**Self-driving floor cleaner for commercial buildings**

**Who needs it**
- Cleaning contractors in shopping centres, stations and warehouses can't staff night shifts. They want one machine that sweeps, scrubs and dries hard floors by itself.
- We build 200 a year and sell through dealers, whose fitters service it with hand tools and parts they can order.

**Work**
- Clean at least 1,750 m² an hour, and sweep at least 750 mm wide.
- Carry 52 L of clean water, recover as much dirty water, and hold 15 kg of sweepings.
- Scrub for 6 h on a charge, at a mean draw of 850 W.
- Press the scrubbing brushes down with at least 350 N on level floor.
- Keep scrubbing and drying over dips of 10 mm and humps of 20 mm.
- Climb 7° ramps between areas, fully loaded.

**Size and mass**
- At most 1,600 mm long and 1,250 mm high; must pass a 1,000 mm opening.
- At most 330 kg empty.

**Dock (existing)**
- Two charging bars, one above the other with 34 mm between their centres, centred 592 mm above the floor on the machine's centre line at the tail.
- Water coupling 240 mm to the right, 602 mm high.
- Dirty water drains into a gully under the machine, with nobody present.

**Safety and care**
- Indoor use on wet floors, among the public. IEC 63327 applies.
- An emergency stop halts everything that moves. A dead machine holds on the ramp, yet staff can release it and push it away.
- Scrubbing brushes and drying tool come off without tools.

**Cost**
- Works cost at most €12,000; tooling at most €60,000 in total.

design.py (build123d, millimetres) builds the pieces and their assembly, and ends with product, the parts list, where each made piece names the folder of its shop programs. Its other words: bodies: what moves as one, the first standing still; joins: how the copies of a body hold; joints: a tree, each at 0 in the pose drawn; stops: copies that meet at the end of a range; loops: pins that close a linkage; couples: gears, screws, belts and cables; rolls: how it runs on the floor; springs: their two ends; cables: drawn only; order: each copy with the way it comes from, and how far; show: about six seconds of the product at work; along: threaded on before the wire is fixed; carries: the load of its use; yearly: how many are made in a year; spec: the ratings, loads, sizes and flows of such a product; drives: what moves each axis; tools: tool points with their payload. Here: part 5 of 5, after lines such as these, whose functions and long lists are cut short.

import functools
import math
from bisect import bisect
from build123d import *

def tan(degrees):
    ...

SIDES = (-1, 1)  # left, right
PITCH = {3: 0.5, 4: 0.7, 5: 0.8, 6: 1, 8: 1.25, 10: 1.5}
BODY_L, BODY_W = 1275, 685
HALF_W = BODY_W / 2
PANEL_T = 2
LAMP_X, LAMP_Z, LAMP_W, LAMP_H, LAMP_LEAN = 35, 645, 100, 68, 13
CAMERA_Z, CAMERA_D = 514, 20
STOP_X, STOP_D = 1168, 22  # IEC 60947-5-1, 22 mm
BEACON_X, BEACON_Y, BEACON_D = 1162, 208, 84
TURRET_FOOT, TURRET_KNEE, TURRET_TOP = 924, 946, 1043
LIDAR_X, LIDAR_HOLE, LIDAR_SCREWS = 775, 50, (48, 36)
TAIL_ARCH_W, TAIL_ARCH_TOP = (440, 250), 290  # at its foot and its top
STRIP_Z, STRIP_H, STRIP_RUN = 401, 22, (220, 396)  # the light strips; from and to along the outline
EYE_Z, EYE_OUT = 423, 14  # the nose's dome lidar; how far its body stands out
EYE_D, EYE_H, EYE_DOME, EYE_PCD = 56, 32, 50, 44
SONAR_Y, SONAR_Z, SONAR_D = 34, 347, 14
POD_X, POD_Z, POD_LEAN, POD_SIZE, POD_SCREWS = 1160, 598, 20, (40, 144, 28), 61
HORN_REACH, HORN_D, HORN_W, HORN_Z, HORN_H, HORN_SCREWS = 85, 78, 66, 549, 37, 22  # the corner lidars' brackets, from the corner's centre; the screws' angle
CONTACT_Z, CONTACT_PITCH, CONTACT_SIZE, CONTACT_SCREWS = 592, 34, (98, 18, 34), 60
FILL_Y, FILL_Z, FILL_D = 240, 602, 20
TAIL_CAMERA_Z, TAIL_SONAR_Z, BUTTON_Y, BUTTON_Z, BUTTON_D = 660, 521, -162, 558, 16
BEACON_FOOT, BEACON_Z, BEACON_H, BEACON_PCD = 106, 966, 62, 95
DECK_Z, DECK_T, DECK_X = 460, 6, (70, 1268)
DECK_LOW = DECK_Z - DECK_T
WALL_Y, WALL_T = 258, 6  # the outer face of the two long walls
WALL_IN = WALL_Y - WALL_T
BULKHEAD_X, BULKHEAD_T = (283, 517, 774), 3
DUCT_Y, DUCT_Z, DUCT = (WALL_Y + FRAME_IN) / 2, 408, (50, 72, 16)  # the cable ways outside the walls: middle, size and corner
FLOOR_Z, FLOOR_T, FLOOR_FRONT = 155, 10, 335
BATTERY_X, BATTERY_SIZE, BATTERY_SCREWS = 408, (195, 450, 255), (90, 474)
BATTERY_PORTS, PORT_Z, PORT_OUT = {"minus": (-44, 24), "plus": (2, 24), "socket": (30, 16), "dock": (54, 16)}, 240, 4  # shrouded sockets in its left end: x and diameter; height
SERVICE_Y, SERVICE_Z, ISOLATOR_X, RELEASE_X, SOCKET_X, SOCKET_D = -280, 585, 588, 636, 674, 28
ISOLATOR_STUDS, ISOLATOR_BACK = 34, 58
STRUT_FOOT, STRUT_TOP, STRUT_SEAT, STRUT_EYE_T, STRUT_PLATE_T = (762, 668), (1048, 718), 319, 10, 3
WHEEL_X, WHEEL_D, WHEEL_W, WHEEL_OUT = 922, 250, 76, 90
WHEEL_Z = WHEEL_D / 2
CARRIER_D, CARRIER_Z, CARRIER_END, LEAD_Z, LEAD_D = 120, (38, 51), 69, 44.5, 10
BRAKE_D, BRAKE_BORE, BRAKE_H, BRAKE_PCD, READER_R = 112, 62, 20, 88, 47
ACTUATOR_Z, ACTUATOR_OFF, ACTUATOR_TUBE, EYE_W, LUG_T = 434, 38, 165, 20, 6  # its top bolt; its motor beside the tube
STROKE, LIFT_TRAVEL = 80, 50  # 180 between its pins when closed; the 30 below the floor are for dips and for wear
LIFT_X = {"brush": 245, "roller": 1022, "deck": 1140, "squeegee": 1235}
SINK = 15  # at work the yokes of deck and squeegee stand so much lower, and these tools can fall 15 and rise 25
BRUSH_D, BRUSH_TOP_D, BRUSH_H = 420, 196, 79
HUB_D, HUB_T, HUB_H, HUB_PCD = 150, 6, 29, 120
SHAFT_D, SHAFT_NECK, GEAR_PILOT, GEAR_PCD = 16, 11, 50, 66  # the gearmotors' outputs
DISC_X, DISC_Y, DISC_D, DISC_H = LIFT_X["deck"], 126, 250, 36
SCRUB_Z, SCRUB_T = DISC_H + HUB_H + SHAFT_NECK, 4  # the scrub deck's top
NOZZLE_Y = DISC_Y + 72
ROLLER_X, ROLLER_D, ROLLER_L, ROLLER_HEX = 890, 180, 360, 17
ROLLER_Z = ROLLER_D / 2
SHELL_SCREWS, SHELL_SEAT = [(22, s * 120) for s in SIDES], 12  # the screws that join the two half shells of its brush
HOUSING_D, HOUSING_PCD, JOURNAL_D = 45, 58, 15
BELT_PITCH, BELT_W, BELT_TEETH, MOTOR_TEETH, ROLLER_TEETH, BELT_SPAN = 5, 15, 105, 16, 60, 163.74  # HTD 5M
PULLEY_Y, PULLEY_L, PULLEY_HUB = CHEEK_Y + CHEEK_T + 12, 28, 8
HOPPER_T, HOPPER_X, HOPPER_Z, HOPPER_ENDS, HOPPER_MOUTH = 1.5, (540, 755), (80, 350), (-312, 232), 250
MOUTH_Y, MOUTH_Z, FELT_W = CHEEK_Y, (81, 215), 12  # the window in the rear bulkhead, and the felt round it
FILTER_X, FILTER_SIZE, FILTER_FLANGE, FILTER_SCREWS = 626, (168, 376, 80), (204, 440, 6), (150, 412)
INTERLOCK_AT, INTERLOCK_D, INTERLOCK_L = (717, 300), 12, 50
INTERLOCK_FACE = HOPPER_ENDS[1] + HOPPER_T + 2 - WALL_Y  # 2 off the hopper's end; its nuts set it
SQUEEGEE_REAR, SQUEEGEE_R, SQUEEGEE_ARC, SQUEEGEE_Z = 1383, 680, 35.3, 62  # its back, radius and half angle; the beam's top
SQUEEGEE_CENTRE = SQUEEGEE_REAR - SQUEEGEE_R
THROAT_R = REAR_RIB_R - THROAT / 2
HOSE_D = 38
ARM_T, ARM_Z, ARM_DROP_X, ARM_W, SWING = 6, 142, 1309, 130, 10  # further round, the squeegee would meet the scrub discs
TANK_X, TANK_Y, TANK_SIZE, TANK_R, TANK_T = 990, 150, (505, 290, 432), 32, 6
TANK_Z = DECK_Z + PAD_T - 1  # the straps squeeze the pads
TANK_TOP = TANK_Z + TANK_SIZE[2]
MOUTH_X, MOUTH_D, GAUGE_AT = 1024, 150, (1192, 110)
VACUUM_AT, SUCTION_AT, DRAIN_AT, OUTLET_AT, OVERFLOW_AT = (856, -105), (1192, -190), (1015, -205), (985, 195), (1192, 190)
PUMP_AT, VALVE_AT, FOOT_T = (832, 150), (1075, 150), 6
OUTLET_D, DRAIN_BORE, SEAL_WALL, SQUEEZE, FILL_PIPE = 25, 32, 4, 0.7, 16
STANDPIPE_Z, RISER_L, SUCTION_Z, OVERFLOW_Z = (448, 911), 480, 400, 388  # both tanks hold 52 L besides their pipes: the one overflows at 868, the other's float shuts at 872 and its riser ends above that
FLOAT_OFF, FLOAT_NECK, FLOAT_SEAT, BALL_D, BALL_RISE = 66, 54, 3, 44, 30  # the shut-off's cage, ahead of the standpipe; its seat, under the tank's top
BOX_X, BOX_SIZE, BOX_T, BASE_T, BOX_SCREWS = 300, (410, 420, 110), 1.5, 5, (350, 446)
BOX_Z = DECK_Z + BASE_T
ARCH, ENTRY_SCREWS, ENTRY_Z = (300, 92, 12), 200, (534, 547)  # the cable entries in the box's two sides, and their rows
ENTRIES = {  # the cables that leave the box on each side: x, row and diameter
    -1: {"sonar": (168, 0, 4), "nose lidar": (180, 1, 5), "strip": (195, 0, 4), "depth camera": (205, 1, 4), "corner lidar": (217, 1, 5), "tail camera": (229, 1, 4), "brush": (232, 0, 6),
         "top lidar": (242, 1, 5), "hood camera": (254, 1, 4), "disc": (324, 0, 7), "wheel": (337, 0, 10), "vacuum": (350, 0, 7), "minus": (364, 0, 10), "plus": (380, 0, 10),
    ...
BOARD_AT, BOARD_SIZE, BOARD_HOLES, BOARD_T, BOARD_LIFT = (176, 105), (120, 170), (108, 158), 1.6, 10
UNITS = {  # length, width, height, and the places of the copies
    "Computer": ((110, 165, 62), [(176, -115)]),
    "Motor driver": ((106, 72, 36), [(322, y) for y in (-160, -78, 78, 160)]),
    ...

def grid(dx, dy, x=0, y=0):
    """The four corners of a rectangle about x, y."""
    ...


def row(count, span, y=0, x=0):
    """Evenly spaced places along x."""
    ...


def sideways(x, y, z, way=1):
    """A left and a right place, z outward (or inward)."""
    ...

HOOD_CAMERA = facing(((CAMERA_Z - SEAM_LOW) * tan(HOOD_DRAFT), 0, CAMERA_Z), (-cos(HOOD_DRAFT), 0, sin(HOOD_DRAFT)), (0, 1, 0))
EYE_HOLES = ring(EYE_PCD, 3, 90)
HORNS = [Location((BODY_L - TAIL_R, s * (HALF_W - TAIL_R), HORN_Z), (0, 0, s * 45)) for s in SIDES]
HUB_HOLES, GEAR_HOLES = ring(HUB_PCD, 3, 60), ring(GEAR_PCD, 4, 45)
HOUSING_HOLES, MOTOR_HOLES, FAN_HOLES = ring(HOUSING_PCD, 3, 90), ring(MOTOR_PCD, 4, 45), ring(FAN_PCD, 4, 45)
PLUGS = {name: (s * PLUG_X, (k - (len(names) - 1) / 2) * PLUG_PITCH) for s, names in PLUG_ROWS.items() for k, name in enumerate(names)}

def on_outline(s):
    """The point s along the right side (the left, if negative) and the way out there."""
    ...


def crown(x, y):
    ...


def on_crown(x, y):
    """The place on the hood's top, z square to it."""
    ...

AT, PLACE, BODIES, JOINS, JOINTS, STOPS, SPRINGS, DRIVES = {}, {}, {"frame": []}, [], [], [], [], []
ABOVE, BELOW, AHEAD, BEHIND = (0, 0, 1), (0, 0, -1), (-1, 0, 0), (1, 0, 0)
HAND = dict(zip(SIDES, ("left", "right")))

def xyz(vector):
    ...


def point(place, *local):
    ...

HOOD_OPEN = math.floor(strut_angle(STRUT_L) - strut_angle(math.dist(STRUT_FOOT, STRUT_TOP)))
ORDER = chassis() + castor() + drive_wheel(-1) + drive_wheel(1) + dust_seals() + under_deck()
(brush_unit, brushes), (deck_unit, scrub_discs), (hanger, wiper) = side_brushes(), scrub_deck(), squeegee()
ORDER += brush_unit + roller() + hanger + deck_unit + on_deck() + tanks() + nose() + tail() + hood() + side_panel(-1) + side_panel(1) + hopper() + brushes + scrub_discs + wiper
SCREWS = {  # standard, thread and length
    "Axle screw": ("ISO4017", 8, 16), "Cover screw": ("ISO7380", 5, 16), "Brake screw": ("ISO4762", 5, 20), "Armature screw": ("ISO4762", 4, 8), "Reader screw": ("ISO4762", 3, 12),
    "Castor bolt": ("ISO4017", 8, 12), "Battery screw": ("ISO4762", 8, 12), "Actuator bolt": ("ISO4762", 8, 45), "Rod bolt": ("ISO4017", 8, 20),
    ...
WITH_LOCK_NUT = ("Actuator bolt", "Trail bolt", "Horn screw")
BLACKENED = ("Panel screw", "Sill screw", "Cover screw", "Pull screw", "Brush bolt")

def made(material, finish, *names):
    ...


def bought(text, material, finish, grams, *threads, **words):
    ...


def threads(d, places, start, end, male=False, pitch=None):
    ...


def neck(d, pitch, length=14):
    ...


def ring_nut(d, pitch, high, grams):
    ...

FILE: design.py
def screw(name):
    """Every machine screw that has no lock nut has a locking patch."""
    standard, d, length = SCREWS[name]
    size = f"{d}x{length}" if standard == "TAPPING" else f"M{d}x{length}" + " with locking patch" * (name not in WITH_LOCK_NUT)
    return {"bought": f"{standard} {size}", **({"finish": "blackened steel"} if name in BLACKENED else {})}


def set_screw(hub, bore):
    z = PULLEY_L - PULLEY_HUB / 2
    return [{"male": False, "d": 4, "pitch": PITCH[4], "from": [-hub / 2, 0, z], "to": [-bore / 2, 0, z]}]


MIDDLE = [(0, 0)]
WHITE, DARK, BLACK, STEEL, ALU = "white plastic", "#2b2b29 paint", "black plastic", "stainless steel", "aluminium"
MOTOR = "frameless outer-rotor brushless motor 182 x 32, 24 V 400 W, 35 N m, with Hall sensors"
BRAKE = "permanent-magnet holding brake 112 mm, 24 V 18 W, 50 N m, closed without power"
ENCODER = "magnetic ring encoder 70 mm bore, 5 V, 4096 counts"
CASTOR = "narrow swivel castor 125 x 37, polyurethane, plate 100 x 85, 200 kg"
ACTUATOR = "linear actuator 24 V 40 W, 750 N, 10 mm/s, stroke 80, 180 closed, self-locking, with end switches and position output, IP66"
BRUSH_MOTOR = "brushless gear motor 24 V 80 W, 30:1, 100 rpm, 5 N m, sealed shaft 16 with key"
DISC_MOTOR = "brushless gear motor 24 V 250 W, 12.5:1, 240 rpm, 8 N m, sealed shaft 16 with key"
SCRUB_BRUSH = "scrub brush 250 mm (10 inch), polypropylene bristles, steel ring for a magnetic hub in a rubber gimbal"
ROLLER_MOTOR = "brushless motor 80 mm, 24 V 300 W, 2000 rpm, 1.3 N m, IP54"
STOP = "compact emergency stop button 22 mm, mushroom 40 mm, twist release, 2 NC"
HINGE, FLAP_HINGE, LATCH = "surface hinge 48 x 72, stainless", "weld-on butt hinge 120 x 32", "flush slide latch 36 x 54, spring-loaded, self-adhesive flange"
FLOAT_VALVE = "ball float shut-off with return bend, push socket for pipe 38, cage 54"
STRUT = "gas spring with eyes 8/18, stroke 200, length 485, 100 N"
PIECES = {
    **made("ABS", WHITE, "Hood", "Turret", "Cap", "Cap post"),
    **made("steel DC01", DARK, "Nose panel", "Tail panel", "Left panel", "Right panel", "Eye bracket", "Flap", "Flap stop", "Hatch", "Hopper pan", "Hopper back", "Hopper end", "Hopper ramp",
           "Hopper cover", "Belt guard"),
    **made("mild steel S235", DARK, "Screw cup", "Screw boss", "Main deck", "Left wall", "Right wall", "Front bulkhead", "Middle bulkhead", "Rear bulkhead", "Battery floor", "Outrigger",
           "Side frame", "Strut spacer", "Hopper rail", "Service panel", "Actuator lug", "Brush beam", "Lift cage", "Left cheek", "Right cheek", "Shroud", "Roller bridge", "Lip bar", "Hinge bar"),
    **made("stainless steel 304", "#55565a paint", "Scrub deck", "Squeegee top", "Front rib", "Rear rib", "Squeegee carrier", "Suction stub", "Fork top", "Fork cheek", "Swing arm", "Swing stop", "Pivot hub"),
    **made("stainless steel 304", STEEL, "Long strip", "Short strip", "Front strap", "Rear strap", "Tank strap", "Strap lug", "Carriage", "Pivot pin", "Strut plate", "Hood pin", "Frame pin", "Roller shaft"),
    **made("steel C45", "zinc steel", "Axle"), **made("mild steel S235", "zinc steel", "Rim"), **made("hardened shaft steel", "chrome", "Guide rod", "Short rod"),
    **made("aluminium 6061-T6", "#8e8e8c paint", "Outer cover"),
    **made("aluminium 6061-T6", ALU, "Inner cover", "Stator carrier", "Yoke", "Deck post", "Disc hub", "Bearing housing"), **made("aluminium 6061-T6", "#1c1c1c paint", "Brush hub"),
    **made("aluminium 5052-H32", ALU, "Base plate", "Box cover", "Box end", "Filter lid"),
    **made("acetal (POM)", "#8e8e8c plastic", "Tip roller"),
    **made("ABS", "#3a3a3a plastic", "Pod", "Horn"), **made("PA12", WHITE, "Beacon base"),
    **made("rubber NR", "#3c3c3c rubber", "Long skirt", "Short skirt", "Lip", "Front blade", "Rear blade"), **made("rubber EPDM", "black rubber", "Tank pad", "Box gasket"),
    **made("HDPE", "#dfe8ee plastic", "Clean tank"), **made("HDPE", "#6f7478 plastic", "Dirty tank"), **made("PVC", "grey plastic", "Standpipe", "Riser"),
    **made("stainless steel 304", STEEL, "Firm spring", "Swing spring"), **made("FR4", "green", "Controller board"),
    **{name: screw(name) for name in SCREWS}, "Set screw": {"bought": "ISO4026 M4x5 with locking patch"}, "E-clip": {"bought": "DIN6799 6"},
    "Actuator nut": {"bought": "ISO7040 M8"}, "Trail nut": {"bought": "ISO7040 M6"}, "Horn nut": {"bought": "ISO10511 M4"}, "Pull nut": {"bought": "CLINCH M4"},
    "Nozzle nut": {"bought": "ISO4035 M10"}, "Interlock nut": {"bought": "ISO4035 M12x1"}, "Drive pin": {"bought": "ISO2338 8x16"}, "Disc magnet": {"bought": "MAGNET 15x3"},
    **{f"{name} bearing {part} ring": bought(f"BEARING {size}", "bearing steel 100Cr6", "steel", grams)
       for name, size, masses in (("Inner", "6205-2RS C3", (38, 90)), ("Outer", "6005-2RS C3", (24, 54)), ("Roller", "6202-2RS", (13, 32))) for part, grams in zip(("inner", "outer"), masses)},
    **{f"{name} circlip": bought(f"shaft circlip DIN 471 {size}", "spring steel", "blackened spring steel", grams, flexible=True) for name, size, grams in (
        ("Axle", "25 x 1.2, groove 23.9 x 1.3", 1.8), ("Rod", "16 x 1, groove 15.2 x 1.1", 0.7), ("Pivot", "20 x 1.2, groove 19 x 1.3", 1.3))},
    "Bore circlip": bought("bore circlip DIN 472 52 x 2, groove 55 x 2.15", "spring steel", "blackened spring steel", 8, flexible=True),
    "Brake shim": bought("shim ring DIN 988 4 x 8 x 0.5", "steel", "steel", 0.15),
    "Guide bush": bought("linear ball bush 16 x 28 x 37, flanged, 774 N, with seals", "bearing steel", "ground steel", 120),
    **{f"{name} seal": bought(f"felt strip {FELT_W} x {thick}, self-adhesive, cut to length", "felt", "#6f6f6f felt", grams) for name, thick, grams in (("Housing", 3, 6), ("Mouth", 19, 14), ("Cover", 19, 11), ("End", 19, 13))},
    "Axle key": bought("parallel key DIN6885 A 8 x 7 x 25, steel C45", "steel C45", "steel", 10), "Roller key": bought("parallel key DIN6885 A 5 x 5 x 20, steel C45", "steel C45", "steel", 4),
    "Yoke pin": bought("slotted spring pin ISO 8752 8 x 40, 8.6 before it is driven in", "spring steel", "blackened spring steel", 9),
    "Hub washer": bought("large washer ISO 7094 M6, 22 x 2", "steel", "zinc steel", 5),
    "Trail sleeve": bought("spacer sleeve 10 x 6.4 x 30", "stainless steel", STEEL, 11),
    "Shoulder screw": bought("shoulder screw 8 x 10, M6, ISO 7379, with locking patch", "stainless steel", STEEL, 11, threads(6, MIDDLE, 0, -11, True)),
    **{f"{name} trim": bought(f"rubber edge trim for plate {wall}, cut to length", "rubber EPDM", "black rubber", grams)
       for name, wall, grams in (("Duct", BULKHEAD_T, 5), ("Deck", DECK_T, 12), ("Nose", DECK_T, 8))},
    "Pivot bush": bought("flanged polymer bush 20 x 23 x 16.5", "acetal", BLACK, 3),
    "Axle plug": bought("angled motor connector, keyed, 3 power and 12 signal poles, 30 A, stem 12 for potting, IP67", "pa6", BLACK, 35),
    "Wheel seal": bought("shaft seal 30 x 52 x 6, NBR, with dust lip", "rubber NBR", "black rubber", 14),
    "Stator": bought(MOTOR, "electrical steel", "copper", 3100), "Magnet ring": bought(MOTOR, "steel", "nickel", 1050),
    "Brake": bought(BRAKE, "steel", "blackened steel", 850), "Brake armature": bought(BRAKE, "steel", "zinc steel", 330),
    "Encoder ring": bought(ENCODER, "steel", "blackened steel", 35), "Encoder reader": bought(ENCODER, "pa6", BLACK, 8),
    "Tyre": bought("solid tyre 250 x 76 for bonding to a rim of 214, non-marking polyurethane", "rubber", "#a9a9a7 rubber", 1100),
    "Castor plate": bought(CASTOR, "zinc steel", "zinc steel", 304), "Castor fork": bought(CASTOR, "zinc steel", "zinc steel", 430), "Castor wheel": bought(CASTOR, "rubber", "#3c3c3c rubber", 358),
    "Trail wheel": bought("wheel 48 x 26, polyurethane, plain bore 10", "rubber", "#3c3c3c rubber", 45),
    "Actuator": bought(ACTUATOR, "aluminium", "grey paint", 850), "Actuator rod": bought(ACTUATOR, "stainless steel", STEEL, 150),
    **{f"{name} gearmotor": bought(text, "aluminium", "black paint", grams, threads(5, GEAR_HOLES, 0, 10)) for name, text, grams in (("Brush", BRUSH_MOTOR, 2300), ("Disc", DISC_MOTOR, 4200))},
    **{f"{name} gearmotor shaft": bought(text, "steel C45", "steel", 110, threads(6, MIDDLE, 1 - SHAFT_NECK - HUB_H, 19 - SHAFT_NECK - HUB_H)) for name, text in (("Brush", BRUSH_MOTOR), ("Disc", DISC_MOTOR))},
    "Side brush": bought("side brush 420 mm, sweeping 450, nylon bristles on a polypropylene plate with three inserts", "PP", "#3b3b3b plastic", 1300, threads(6, HUB_HOLES, BRUSH_H, BRUSH_H - 13)),
    "Scrub disc": bought(SCRUB_BRUSH, "PP", "#2b2b2b plastic", 760), "Disc ring": bought(SCRUB_BRUSH, "steel", "zinc steel", 90),
    "Roller brush": bought("half shell of a split sweeping roller 180 x 360, polypropylene bristles, hexagon bore 17, two inserts", "PP", "#2b2b2b plastic", 700,
                           [{"male": False, "d": 6, "pitch": PITCH[6], "from": [-x, 0, z], "to": [-x, SHELL_SEAT, z]} for x, z in SHELL_SCREWS]),

    "Roller motor": bought(ROLLER_MOTOR, "aluminium", "black paint", 2900, threads(5, MOTOR_HOLES, 0, -10)), "Roller motor shaft": bought(ROLLER_MOTOR, "steel C45", "steel", 22),
    "Roller pulley": bought("timing pulley HTD 5M, 60 teeth, for belt 15, bore 15 with keyway", "aluminium", ALU, 390, set_screw(50, JOURNAL_D)),
    "Motor pulley": bought("timing pulley HTD 5M, 16 teeth, for belt 15, bore 8", "aluminium", ALU, 24, set_screw(17, 8)),
    "Belt": bought("timing belt HTD 525-5M-15", "rubber", "black rubber", 32),
    "Nozzle": bought("water nozzle M10 with hose barb 9", "brass", "brass", 16, threads(10, MIDDLE, 0, -11, True)),
    "Star knob": bought("star knob 42 with stud M8 x 15", "pa6", BLACK, 28, threads(8, MIDDLE, 0, -15, True)),
    "Lid knob": bought("star knob 32 with stud M6 x 20", "pa6", BLACK, 16, threads(6, MIDDLE, 0, -20, True)),
    "Filter": bought("pleated polyester panel filter 168 x 376 x 80 with moulded rim", "PP", "#e8e4d4 plastic", 900),
    "Blower": bought("brushless dust blower 24 V 120 W, 200 m3/h, with its own driver", "pa6", BLACK, 1500),
    "Vacuum motor": bought("brushless bypass vacuum motor 24 V 350 W, 12 kPa, 145 mm", "aluminium", "zinc steel", 2200),
    "Float cage": bought(FLOAT_VALVE, "PP", BLACK, 110), "Float ball": bought(FLOAT_VALVE, "PP", "white plastic", 12),
    "Strainer": bought("water strainer 80 mesh with stop cock, neck 25, barb 10", "PP", "grey plastic", 160),
    "Pump": bought("diaphragm water pump 24 V 25 W, 1 L/min", "PP", BLACK, 750),
    "Water valve": bought("solenoid water valve 24 V 6 W, normally closed, two outlets", "pa6", BLACK, 190),
    "Drain valve": bought("motorised ball valve DN32, full bore, with hand lever, 24 V 5 W, two wires, normally closed by capacitor return", "PP", "grey plastic", 650),
    **{f"{name} grommet": bought(f"tank pipe grommet for pipe {d}, EPDM", "rubber EPDM", "black rubber", grams) for name, d, grams in (
        ("Drain", OUTLET_D, 6), ("Pipe", HOSE_D, 9), ("Fill", FILL_PIPE, 4), ("Float", FLOAT_NECK, 13))},
    "Tank cap": bought("tank plug 150 with grip, EPDM on a stiff core", "rubber EPDM", "blue plastic", 240),
    "Vented cap": bought("tank plug 150 with grip and vent, EPDM on a stiff core", "rubber EPDM", "blue plastic", 240),
    "Level sensor": bought("ultrasonic level sensor 12 V, stem 16, IP67", "ABS", BLACK, 15),
    "Fill coupling": bought("self-sealing water coupling for a dock, bulkhead thread M20 x 1.5, pipe 16", "stainless steel", STEEL, 95, neck(FILL_D, 1.5, 12)),
    "Battery": bought("LiFePO4 battery 25.6 V 200 Ah with protection board, thermistors and 150 A fuse, touch-proof sockets and two fused charge ports", "steel", "blue paint", 42000),
    "Computer": bought("fanless navigation computer 12 V 40 W with inertial unit and Ethernet switch", "aluminium", "black paint", 1500),
    "Motor driver": bought("two-channel brushless motor driver 24 V, 2 x 20 A, 45 A peak, CAN", "aluminium", ALU, 420),
    "Contactor": bought("two-pole contactor, 24 V coil, 150 A", "pa6", BLACK, 400), "Fuse block": bought("fuse block 12 ways on two bars, with minus bar, 32 V 150 A", "pa6", BLACK, 260),
    "Safety relay": bought("safety relay 24 V, two channels, two inputs, monitored reset", "pa6", "yellow plastic", 160),
    "Brake release": bought("standby supply 24 V 2 A, 20 Wh, with its own charger, protection and thermistor", "ABS", BLACK, 330),
    "Release key": bought("key switch 16 mm with spring return to off, 1 NO and 1 NC, 24 V 3 A", "stainless steel", STEEL, 30, neck(BUTTON_D, 1)),
    **{f"{name} entry": bought("cable entry frame 300 x 92 with split grommets and lip seal, IP54", "pa6", BLACK, 280) for name in ("Left", "Right")},
    "Interlock": bought("inductive safety switch M12 x 1, 24 V, range 4, IP67", "stainless steel", STEEL, 35, threads(INTERLOCK_D, MIDDLE, INTERLOCK_FACE, INTERLOCK_FACE + INTERLOCK_L, True, 1)),
    "Converter": bought("DC converter 24 V to 12 V, 120 W", "aluminium", ALU, 200),
    "Router": bought("4G and Wi-Fi router 12 V 5 W, SMA sockets for an external antenna", "aluminium", "black paint", 130),
    "Antenna": bought("puck antenna 80 mm for 4G and Wi-Fi, IP67, neck M16 x 1, twin coaxial lead with SMA plugs", "ABS", BLACK, 90, neck(BUTTON_D, 1)),
    "Standoff": bought("hexagon standoff M3 x 10, male and female", "brass", "nickel", 2, threads(3, MIDDLE, 0, 0.5 - BASE_T, True), threads(3, MIDDLE, BOARD_LIFT, 3)),
    "Isolator": bought("battery isolator switch 48 V 150 A, studs M10 with boots, neck M22 x 1.5", "pa6", "red plastic", 200, threads(STOP_D, MIDDLE, 11, -BULKHEAD_T, True, 1.5)), "Isolator nut": ring_nut(STOP_D, 1.5, 5, 8),
    "Charging socket": bought("charging socket 2 poles 50 A, touch-proof, with a pilot contact, neck M28 x 1.5", "pa6", BLACK, 70, neck(SOCKET_D, 1.5)), "Socket nut": ring_nut(SOCKET_D, 1.5, 5, 14),
    "Start button": bought("push button 16 mm, stainless, 2 NO, 24 V", "stainless steel", STEEL, 18, neck(BUTTON_D, 1)), "Button nut": ring_nut(BUTTON_D, 1, 4, 3), "Coupling nut": ring_nut(FILL_D, 1.5, 5, 7),
    "Stop button": bought(STOP, "pa6", "red plastic", 42, neck(STOP_D, 1.5, 13)), "Stop button head": bought(STOP, "pa6", "red plastic", 14), "Stop button nut": ring_nut(STOP_D, 1.5, 6, 4),
    "Contact block": bought("docking contact block, 2 poles, 60 V 60 A, with a diode that keeps it dead off the dock", "pa6", "nickel", 260, threads(5, row(2, CONTACT_SCREWS), 0, 10)),
    "Dome lidar": bought("hemispherical lidar, 96 lines, 12 V 8 W, IP67", "aluminium", "#4a4c52 paint", 240, threads(4, EYE_HOLES, 0, 9)),
    "Top lidar": bought("3D lidar, 32 lines, 360 degrees, 12 V 7 W, IP67", "aluminium", "#101012 paint", 265, threads(3, grid(*LIDAR_SCREWS), 0, 7)),
    "Depth camera": bought("depth camera 102 x 24 x 22, USB, 5 V 2 W", "aluminium", "#55565a paint", 75), "Sonar": bought("ultrasonic sensor 14 mm, 12 V, self-adhesive flange", "ABS", "#3a3a3a plastic", 12),
    "Hood camera": bought("recognition camera 20 mm, USB, 5 V 1 W, self-adhesive flange", "ABS", BLACK, 25), "Tail camera": bought("docking camera 20 mm, USB, 5 V 1 W, self-adhesive bezel 54 x 36", "ABS", "#3a3a3a plastic", 24),
    "Tail sonar": bought("ultrasonic sensor 14 mm, 12 V, self-adhesive bezel 40 x 18", "ABS", "#3a3a3a plastic", 12),
    "Headlamp": bought("oval LED lamp 100 x 68, 24 V 8 W, opal lens", "PC", "#b4b4b2 plastic", 160), "Light strip": bought("flexible LED light strip, green, 24 V 3 W, silicone", "silicone", "#30ff60 plastic", 110),
    "Beacon": bought("LED beacon lamp 84 mm, 24 V 5 W", "PC", "#f2efa0 plastic", 150), "Tray plug": bought("hole plug 20, EPDM", "rubber EPDM", "#6f6f6f rubber", 3),
    "Hood buffer": bought("rubber buffer 40 x 20 x 12, self-adhesive", "rubber EPDM", "black rubber", 12),
    "Hinge fixed leaf": bought(HINGE, "stainless steel", STEEL, 70), "Hinge moving leaf": bought(HINGE, "stainless steel", STEEL, 65),
    "Flap fixed leaf": bought(FLAP_HINGE, "steel", DARK, 24), "Flap moving leaf": bought(FLAP_HINGE, "steel", DARK, 22),
    "Latch case": bought(LATCH, "ABS", "#151515 plastic", 14), "Latch slider": bought(LATCH, "ABS", "#151515 plastic", 5),
    "Pull": bought("recessed pull 84 x 32", "ABS", "#101010 plastic", 16), "Magnet catch": bought("magnetic catch 60 N", "pa6", BLACK, 40, threads(4, row(2, 40), 0, 10)),
    "Strut tube": bought(STRUT, "mild steel S235", "black paint", 158), "Strut rod": bought(STRUT, "steel C35", "chrome", 115)}


# ================================================================ Cables and hoses but for the suction hose
# Their plugs, the ties that relieve them at each end and every 200 mm, and the sleeves in the tail panel's holes aren't drawn
# Each hose is drawn up to the end of its barb or pipe; it is pushed on and held by a hose clamp, on the squeegee's stub by one with a wing screw
CABLES = []
HINGE_SLACK, HOSE_SLACK = 50, 40  # how far the hood's cables bow along its hinge, and the right water hose ahead of its valve


def cable(d, *runs, finish="black rubber"):
    """Each run is a body and the corners of the way on it; between two runs the cable hangs free."""
    through = []
    for name, *corners in runs:
        points = [Vector(c) for c in corners]
        legs = [b - a for a, b in zip(points, points[1:])]
        through.append([name, points[0], legs[0]])
        for k, (corner, a, b) in enumerate(zip(points[1:], legs, legs[1:])):
            back = min(3.5 * d * tan(a.get_angle(b) / 2), a.length * (0.49 if k else 0.97), b.length * (0.49 if k + 2 < len(legs) else 0.97))
            through += [[name, corner - a.normalized() * back, a], [name, corner + b.normalized() * back, b]]
        through += [[name, points[-1], legs[-1]]] if legs[-1].length > 1 else []
    CABLES.append({"d": d, "finish": finish, "through": [[name, [round(v, 2) for v in p], xyz(way.normalized())] for name, p, way in through]})


def socket(unit, dx=0, dy=0, copy=0):
    """A terminal on top of a boxed unit."""
    (_, _, height), places = UNITS[unit]
    return places[copy][0] + dx, places[copy][1] + dy, BOX_Z + height


def plug(name):
    return BOARD_AT[0] + PLUGS[name][0], BOARD_AT[1] + PLUGS[name][1], BOX_Z + BOARD_LIFT + BOARD_T


def loom(side, name, start, y, *corners, duct=None, lane=None, then=(), finish="black rubber"):
    """A cable from a terminal in the box through its entry and out to y. With duct (height, x) it drops through the deck and runs rearward outside the wall;
    with lane it runs rearward on the deck, beside the tanks. It goes on through the corners, and then to a body that moves."""
    x, level, d = ENTRIES[side][name]
    y, z = side * y, ENTRY_Z[level]
    over = max(z, start[2] + 14)
    way = [start, (*start[:2], over), *[(x, side * 130, over)] * (over > z), *[(x, side * 180, z)] * (x != start[0]), (x, y, z)]
    for course, ahead in ((duct, 0), (lane, 90)):
        way += [(x + ahead, y, course[0]), (course[1], y, course[0])] if course else []
    cable(d, ("frame", *way, *corners), *[then] * bool(then), finish=finish)


def link(d, a, b, z, finish="black rubber"):
    cable(d, ("frame", a, (*a[:2], z), (*b[:2], z), b), finish=finish)


def power():
    fuses, drives, relay = (lambda dy: socket("Fuse block", -12, dy)), (lambda dy: socket("Fuse block", 0, dy)), (lambda dx, dy: socket("Safety relay", dx, dy))
    standing, z, behind = lambda dy: socket("Fuse block", 12, dy), FLOOR_Z + FLOOR_T + PORT_Z, BODY_L - 24
    port = lambda name, y: [(BATTERY_X + BATTERY_PORTS[name][0], side, z) for side in (-BATTERY_SIZE[1] / 2 - PORT_OUT, y)]
    panel = lambda x, y, high, depth: [(535, y, high), (x, y, high), (x, y - 45, SERVICE_Z), (x, SERVICE_Y + depth, SERVICE_Z)]
    plus, charge, dock = port("plus", -276), port("socket", -276), port("dock", -302)
    cable(10, ("frame", *plus, (*plus[1][:2], SERVICE_Z), (500, -262, SERVICE_Z), *panel(ISOLATOR_X - ISOLATOR_STUDS / 2, -140, SERVICE_Z + 5, ISOLATOR_BACK)), finish="red plastic")
    loom(-1, "plus", fuses(-36), 250, (520, -250, ENTRY_Z[0]), *panel(ISOLATOR_X + ISOLATOR_STUDS / 2, -120, 602, ISOLATOR_BACK), finish="red plastic")
    loom(-1, "minus", fuses(40), 276, *port("minus", -276)[::-1])
    cable(10, ("frame", *charge, (*charge[1][:2], 500), (535, -266, 500), *panel(SOCKET_X, -100, 625, 40)))
    cable(10, ("frame", *dock, (*dock[1][:2], 480), (behind + 4, -302, 480), (behind + 4, -60, 480), (behind - 2, 0, CONTACT_Z - 45), (behind - 2, 0, CONTACT_Z), (BODY_L, 0, CONTACT_Z)))
    loom(-1, "pilot", relay(0, -8), 236, (520, -236, ENTRY_Z[1]), *panel(SOCKET_X + 8, -110, 614, 40))
    loom(-1, "release key", socket("Brake release", 30, -20), 231, (514, -231, ENTRY_Z[1]), *panel(RELEASE_X, -128, 614, 30))
    link(10, standing(-20), socket("Contactor", 10, 0), 566, "red plastic")
    link(10, socket("Contactor", -10, -16), drives(-30), 566, "red plastic")
    for k in range(4):
        link(9, drives(11 * k - 12), socket("Motor driver", 30, 0, k), 554 + 4 * k)
        link(4, socket("Motor driver", -30, -10, k), socket("Motor driver", -30, 10, k - 1) if k else plug("CAN"), 520, "grey plastic")
    loom(-1, "blower", drives(-42), 247, (552, -247, ENTRY_Z[1]), (552, 0, 550), (FILTER_X - 40, 0, 550))
    loom(-1, "blower CAN", socket("Motor driver", -20, 10, 0), 241, (545, -241, ENTRY_Z[1]), (545, -14, 545), (FILTER_X - 38, -14, 545), finish="grey plastic")
    for d, a, b, z in ((5, standing(20), socket("Converter", 8, -15), 560), (5, standing(5), plug("supply"), 552), (5, socket("Contactor", -10, 18), plug("contactor"), 572), (4, standing(35), relay(8, -8), 566),
                       (4, relay(-8, -8), socket("Contactor", 8, 18), 569), (4, relay(-8, 0), plug("relay"), 563), (4, relay(8, 0), plug("button"), 570), (4, relay(0, 0), socket("Brake release", 30, 0), 567),
                       (4, standing(44), socket("Brake release", 30, 20), 540), *((4, socket("Brake release", 0, s * 20), socket("Motor driver", 0, 0, k), 526) for s, k in zip(SIDES, (0, 3))),
                       (4, socket("Converter", 8, 15), socket("Router", 8, 0), 515), (5, socket("Converter", -8, 0), socket("Computer", 30, 70), 548),
                       (5, socket("Router", -8, 0), socket("Computer", 20, 70), 556), (4, plug("computer"), socket("Computer", 10, 70), 544),
                       (5, point(PLACE["Antenna-1"], 0, 0, -15), socket("Router", 0, -20), 540)):
        link(d, a, b, z)


def motors():
    for s, outer, inner in ((-1, 0, 1), (1, 3, 2)):
        hub = sideways(WHEEL_X, WALL_Y, WHEEL_Z)[s > 0]
        loom(s, "wheel", socket("Motor driver", 15, -s * 15, outer), 276, (985, s * (WALL_IN - 11), 340), (985, s * (WALL_IN - 11), WHEEL_Z), point(hub, 36, 0, -WALL_T - 11), duct=(386, 970))
        r, face = READER_R, CARRIER_Z[0]
        for d, y, end in ((4, -2, [(-r, -2, face - 8), (-CARRIER_D / 2 - 4, -2, face - 8)]), (2, 3, [(-r, 3, face - 4), (-r - 2, 24, face - 4), (-30, r, face - 4), (-17, r, face - 4)]), (2, 1, [(-r, 1, CARRIER_Z[1])])):
            cable(d, ("frame", *(point(hub, *p) for p in [(2, y, 14 - WALL_T), (2, y, LEAD_Z), (-r, y, LEAD_Z), *end])))
        top = PLACE[f"Brush gearmotor-{1 + (s > 0)}"]
        loom(s, "brush", socket("Motor driver", -30, -s * 25, outer), 262, (232, s * 262, 425), then=("brush float", point(top, 0, 0, 185), point(top, 0, 0, 170)))
        loom(s, "disc", socket("Motor driver", 2, s * 20, inner), 288, (1056, s * 235, 386), duct=(386, 1056), then=("deck float", (DISC_X, s * DISC_Y, SCRUB_Z + 215), (DISC_X, s * DISC_Y, SCRUB_Z + 200)))
    motor_z = ROLLER_Z + BELT_SPAN
    loom(1, "roller", socket("Motor driver", 28, 20, 2), 302, (935, 160, 386), duct=(386, 935), then=("roller float", (ROLLER_X + 58, 60, motor_z), (ROLLER_X + 40, 60, motor_z)))
    loom(-1, "vacuum", socket("Motor driver", 28, -20, 1), 302, (VACUUM_AT[0], -240, 345), (VACUUM_AT[0], VACUUM_AT[1] - 45, 345), duct=(386, VACUUM_AT[0]))
    z = ACTUATOR_Z - 29
    gearbox = lambda tool, y: [(LIFT_X[tool] - 42, y, z), (LIFT_X[tool] - 42, 18, z)]
    loom(1, "brush lift", plug("brush lift"), 255, *gearbox("brush", 255))
    loom(1, "roller lift", plug("roller lift"), 276, (940, 90, z), *gearbox("roller", 60), duct=(z, 940))
    loom(1, "deck lift", plug("deck lift"), 286, (1040, 108, z), *gearbox("deck", 108), duct=(z, 1040))
    loom(1, "squeegee lift", plug("squeegee lift"), 296, (1155, 140, z), *gearbox("squeegee", 100), duct=(z, 1155))
    loom(1, "pump", plug("pump"), 308, (PUMP_AT[0], PUMP_AT[1] + 70, z), duct=(z, PUMP_AT[0]))
    loom(1, "water valve", plug("water valve"), 278, (VALVE_AT[0], 232, 428), (VALVE_AT[0], VALVE_AT[1] + 56, 428), duct=(424, 1040))
    loom(-1, "drain valve", plug("drain valve"), 290, (DRAIN_AT[0] - 55, DRAIN_AT[1] - 20, 424), duct=(424, DRAIN_AT[0] - 55))


def senses():
    port, behind = lambda k: socket("Computer", 9 * (k % 4) - 2, -40 + 14 * (k // 4)), BODY_L - 17
    loom(-1, "nose lidar", port(0), 255, (180, -255, 435), (70, -160, 435), (70, 0, EYE_Z), (EYE_H - EYE_OUT, 0, EYE_Z))
    for s in SIDES:
        loom(s, "sonar", plug(f"{HAND[s]} sonar"), 262, (168, s * 262, 440), (55, s * 170, 440), (55, s * SONAR_Y, SONAR_Z), (20, s * SONAR_Y, SONAR_Z))
        p, out = on_outline(s * (STRIP_RUN[1] - 20))
        loom(s, "strip", plug(f"{HAND[s]} strip"), 272, (195, s * 272, 420), p - out * 40 + Vector(0, 0, STRIP_Z), p - out * (PANEL_T + 9) + Vector(0, 0, STRIP_Z))
        loom(s, "depth camera", port(1 + (s > 0)), 320, (POD_X - 30, s * 312, POD_Z), (POD_X, s * 312, POD_Z), (POD_X, s * HALF_W, POD_Z), lane=(504, POD_X - 45))
        loom(s, "corner lidar", port(4 + (s > 0)), 311, *(point(HORNS[s > 0], r, 0, HORN_H / 2) for r in (18, HORN_REACH - EYE_D / 2)), lane=(504, 1200))
        top, (x, y) = TANK_TOP + 18, GAUGE_AT
        loom(s, "level", plug("clean level" if s > 0 else "dirty level"), 262, (500, s * 232, 600), (690, s * 40, 660), (700, s * 40, top + 3), (x - 70, s * 40, top), (x - 50, s * y, top - 8), (x - 14, s * y, top - 8))
    loom(-1, "tail camera", port(3), 320, (behind, -40, 494), (behind, -40, TAIL_CAMERA_Z), (behind, -CAMERA_D / 2, TAIL_CAMERA_Z), lane=(494, behind))
    loom(1, "tail sonar", plug("tail sonar"), 320, (behind + 3, 0, 474), (behind + 3, 0, TAIL_SONAR_Z - SONAR_D / 2), lane=(474, behind + 3))
    loom(1, "button", socket("Safety relay", 10, 8), 320, (behind, BUTTON_Y, 500), (behind, BUTTON_Y, BUTTON_Z - 7), lane=(484, behind))
    (x, z), y = INTERLOCK_AT, DUCT_Y + 16
    loom(1, "interlock", socket("Safety relay", -10, 8), y, (x, y, z), (x, WALL_Y + INTERLOCK_FACE + INTERLOCK_L, z), duct=(424, x))
    ceiling, over = lambda y: [(x, y, crown(x, y) - 18) for x in (660, 500, 300, 160)], TANK_TOP + 9
    for s, name, start, low, y, end in (  # up behind the tanks, slack across the hinge, and forward in the valley between them
            (-1, "top lidar", port(6), 494, -70, [(LIDAR_X, 0, over), (LIDAR_X, 0, TURRET_TOP)]),
            (-1, "hood camera", port(7), 484, -120, [(720, -10, over), *ceiling(-10), (70, -90, 660), (55, 0, CAMERA_Z), point(HOOD_CAMERA, 0, 0, -26)]),
            (1, "headlamp", plug("headlamp"), 494, 100, [(720, 10, over), *ceiling(10), (105, 0, LAMP_Z), (LAMP_X + 32, 0, LAMP_Z)]),
            (1, "beacon", plug("beacon"), 484, 140, [(1200, 60, 930), (BEACON_X, BEACON_Y, 930), (BEACON_X, BEACON_Y, BEACON_Z)]),
            (1, "stop", socket("Safety relay", 0, 8), 474, 50, [(STOP_X, 0, over), point(on_crown(STOP_X, 0), 0, 0, -30)])):
        bow = y + s * HINGE_SLACK
        loom(s, name, start, 311, (behind - 6, y, low), (behind - 6, y, 540), (behind - 6, bow, 590), (behind - 6, bow, 630), lane=(low, behind - 6),
             then=("hood", (behind - 2, y, 750), (behind - 5, y / 12, 866), (1222, y / 12, over), *end))


def hoses():
    z, (px, py), (vx, vy), (dx, dy) = DECK_LOW - 30, PUMP_AT, VALVE_AT, DRAIN_AT
    cable(12, ("frame", (OUTLET_AT[0] - 40, OUTLET_AT[1], z), (px + 48, OUTLET_AT[1], z)), finish="clear")
    cable(12, ("frame", (px + 48, py, z), (vx - 38, vy, z)), finish="clear")
    nozzle = lambda s: ("deck float", (DISC_X, s * NOZZLE_Y, SCRUB_Z + 45), (DISC_X, s * NOZZLE_Y, SCRUB_Z + 26))
    cable(12, ("frame", (vx, vy + 11, DECK_LOW - 60), (vx, vy + 11, DECK_LOW - 85), (vx - HOSE_SLACK, NOZZLE_Y, 330), (vx - HOSE_SLACK, NOZZLE_Y, 305)), nozzle(1), finish="clear")
    cable(12, ("frame", (vx, vy - 11, DECK_LOW - 60), (vx, vy - 11, 292), (vx, -190, 292)), nozzle(-1), finish="clear")
    cable(HOSE_D + 6, ("frame", (dx, dy, DECK_LOW - 95), (dx, dy, 335), (dx, dy - 13, 270), (dx, dy - 13, 110)))
    cable(HOSE_D + 6, ("frame", (*OVERFLOW_AT, OVERFLOW_Z), (*OVERFLOW_AT, 210)))
    stub, arch = (SQUEEGEE_CENTRE + THROAT_R, 0, SQUEEGEE_Z + 40), [BODY_L, -80, TAIL_ARCH_TOP - 38]
    CABLES.append({"d": HOSE_D + 6, "finish": "#2b2b2b rubber", "through": [["squeegee roll", xyz(stub), list(ABOVE)], ["frame", arch, xyz(Vector(-8, -6, 3).normalized())], ["frame", [*SUCTION_AT, SUCTION_Z], list(ABOVE)]]})


for lay in (power, motors, senses, hoses):
    lay()

product = {
    "name": "Sweeper-scrubber robot", "yearly": 200,
    "pieces": PIECES, "bodies": BODIES, "joins": JOINS, "joints": JOINTS, "stops": STOPS, "springs": SPRINGS, "drives": DRIVES,
    "loops": [{"between": [f"{HAND[s]} strut rod", "frame"], "at": [STRUT_FOOT[0], s * (STRUT_SEAT - STRUT_EYE_T / 2), STRUT_FOOT[1]], "axis": [0, 1, 0]} for s in SIDES],
    # The belt's tension is set by sliding the motor in its slots, which is no joint here
    "couples": [{"follows": "roller motor", "drive": "roller", "between": ["Motor pulley-1", "Roller pulley-1"], "belt": "Belt-1"}],
    "rolls": {"along": list(AHEAD), "wheels": [["left wheel", "Tyre-1"], ["right wheel", "Tyre-2"], ["castor wheel", "Castor wheel-1"]]},
    # Rails
    #   25.6 V, 150 A fused in the battery: battery > isolator > fuse block, by 25 mm2 cables. The charging socket and the dock's contacts go to the battery's own charge ports
    #     (50 A fuses), so with the isolator off the machine is dead, charging or not
    #   25.6 V drives, 100 A: fuse block > contactor's first pole > the block's second bar > the four motor drivers (each 2 x 20 A, 45 A peak; a 40 A fuse and a two-core cable
    #     of 6 mm2 each) and the dust blower (7.5 A)
    #   25.6 V standing: fuse block > controller board (10 A), converter (7.5 A), safety relay (2 A) and brake release (2 A). On the board it feeds only logic and lamps (3 A)
    #   25.6 V for lifts, pump and valves, 10 A: the board's inlet > its plug "contactor" > contactor's second pole > back to that plug > a fuse and a plane of their own
    #   24 V standby, 2 A: the brake release's own cells > release key > both wheel brakes, through diodes at the brake terminals of drivers 1 and 4. While the key is held they keep the brakes open, for up to
    #     half an hour, so the robot can be pushed with the stop pressed, the isolator off or the battery flat
    #   12 V, 10 A: converter > computer and router; the computer feeds the lidars over Ethernet and the cameras over USB (5 V)
    #   12 V, 3 A and 3.3 V: made on the controller board, for sonars, level sensors and logic
    # Motor drivers 1 and 4 (left and right): wheel motor, 16 A, 30 A peak, with its brake (0.75 A brake output) and encoder, in one cable through the hollow axle; side brush, 3 A
    # Motor driver 2: left disc, 10 A, and vacuum motor, 14 A. Motor driver 3: right disc, 10 A, and roller, 12 A. Each motor's cable carries its Hall leads
    # Controller board, each on its own plug and cable: four lifts (bridges limited to 2.1 A, position inputs); pump, water valve, drain valve, headlamp, beacon and two light strips
    #   (low-side switches); three sonars, two level sensors, start button and the safety relay's contact (inputs); CAN to the motor drivers and the blower; serial link to the computer
    # Computer: top, nose and two corner lidars; two depth cameras, hood camera and tail camera; router, and from it the antenna
    # Stop button: its two contacts open the safety relay, which drops the contactor: every motor, lift, pump and valve loses its supply, and both brakes close. So do the interlock when the
    #   hopper, which hides the roller, is out, the socket's pilot contact while a charger is plugged in, and the release key. The relay closes again only on the start button's second contact
    "cables": CABLES, "order": ORDER,
    "show": [{"light": True, "seconds": 0.5},
             {"move": {f"{tool} lift": LIFT_TRAVEL for tool in LIFT_X}, "seconds": 1},
             {"move": {"brush lift": 0, "roller lift": 0, "deck lift": -SINK, "deck float": SINK, "squeegee lift": -SINK, "squeegee float": SINK}, "seconds": 1},
             {"move": {"roll": 900, "left brush": -900, "right brush": 900, "left disc": -1800, "right disc": 1800, "roller": 2160, "squeegee swing": SWING / 2}, "seconds": 3, "steady": True},
             {"move": {"hopper": 350, "hood": HOOD_OPEN}, "seconds": 1.5}],
    "tools": [{"on": "Clean tank-1", "at": [TANK_X, TANK_Y, TANK_Z + TANK_SIZE[2] / 2], "payload_kg": 52}, {"on": "Hopper pan-1", "at": [sum(HOPPER_X) / 2, 0, HOPPER_Z[0] + HOPPER_T], "payload_kg": 15}],
    "carries": [{"on": ["Clean tank-1"], "newtons": 510}, {"on": ["Dirty tank-1"], "newtons": 510}, {"on": ["Hopper pan-1"], "newtons": 150}],  # 52 L of water each, and the sweepings
    # Scrubbing takes 850 W, and 5120 Wh last 6 h: vacuum motor 250, discs 330 at 180 rpm, wheels 100, brakes 36, pump and valve 31, computer, sensors and lamps 103.
    # Sweeping takes 490 W; both at once 1100 W, for 4.6 h
    "spec": {"grams": 285000, "size": [1450, None, 1110], "volts": 25.6, "watts": 850, "run_hours": 6,
             "flows": [{"of": "water", "in": [BODY_L + 24, FILL_Y, FILL_Z], "out": [OUTLET_AT[0] - 38, OUTLET_AT[1], DECK_LOW - 30], "bore": 5},
                       {"of": "water", "in": [BODY_L + 24, FILL_Y, FILL_Z], "out": [*OVERFLOW_AT, OVERFLOW_Z + 2], "bore": 10},
                       {"of": "water", "in": [*SUCTION_AT, SUCTION_Z + 2], "out": [*DRAIN_AT, DECK_LOW - 93], "bore": 28},
                       {"of": "air", "in": [*SUCTION_AT, SUCTION_Z + 2], "out": [VACUUM_AT[0], VACUUM_AT[1] - 90, DECK_LOW - 40], "open": {"float ball": 0}, "shut": {"float ball": BALL_RISE}, "bore": 16}]}}
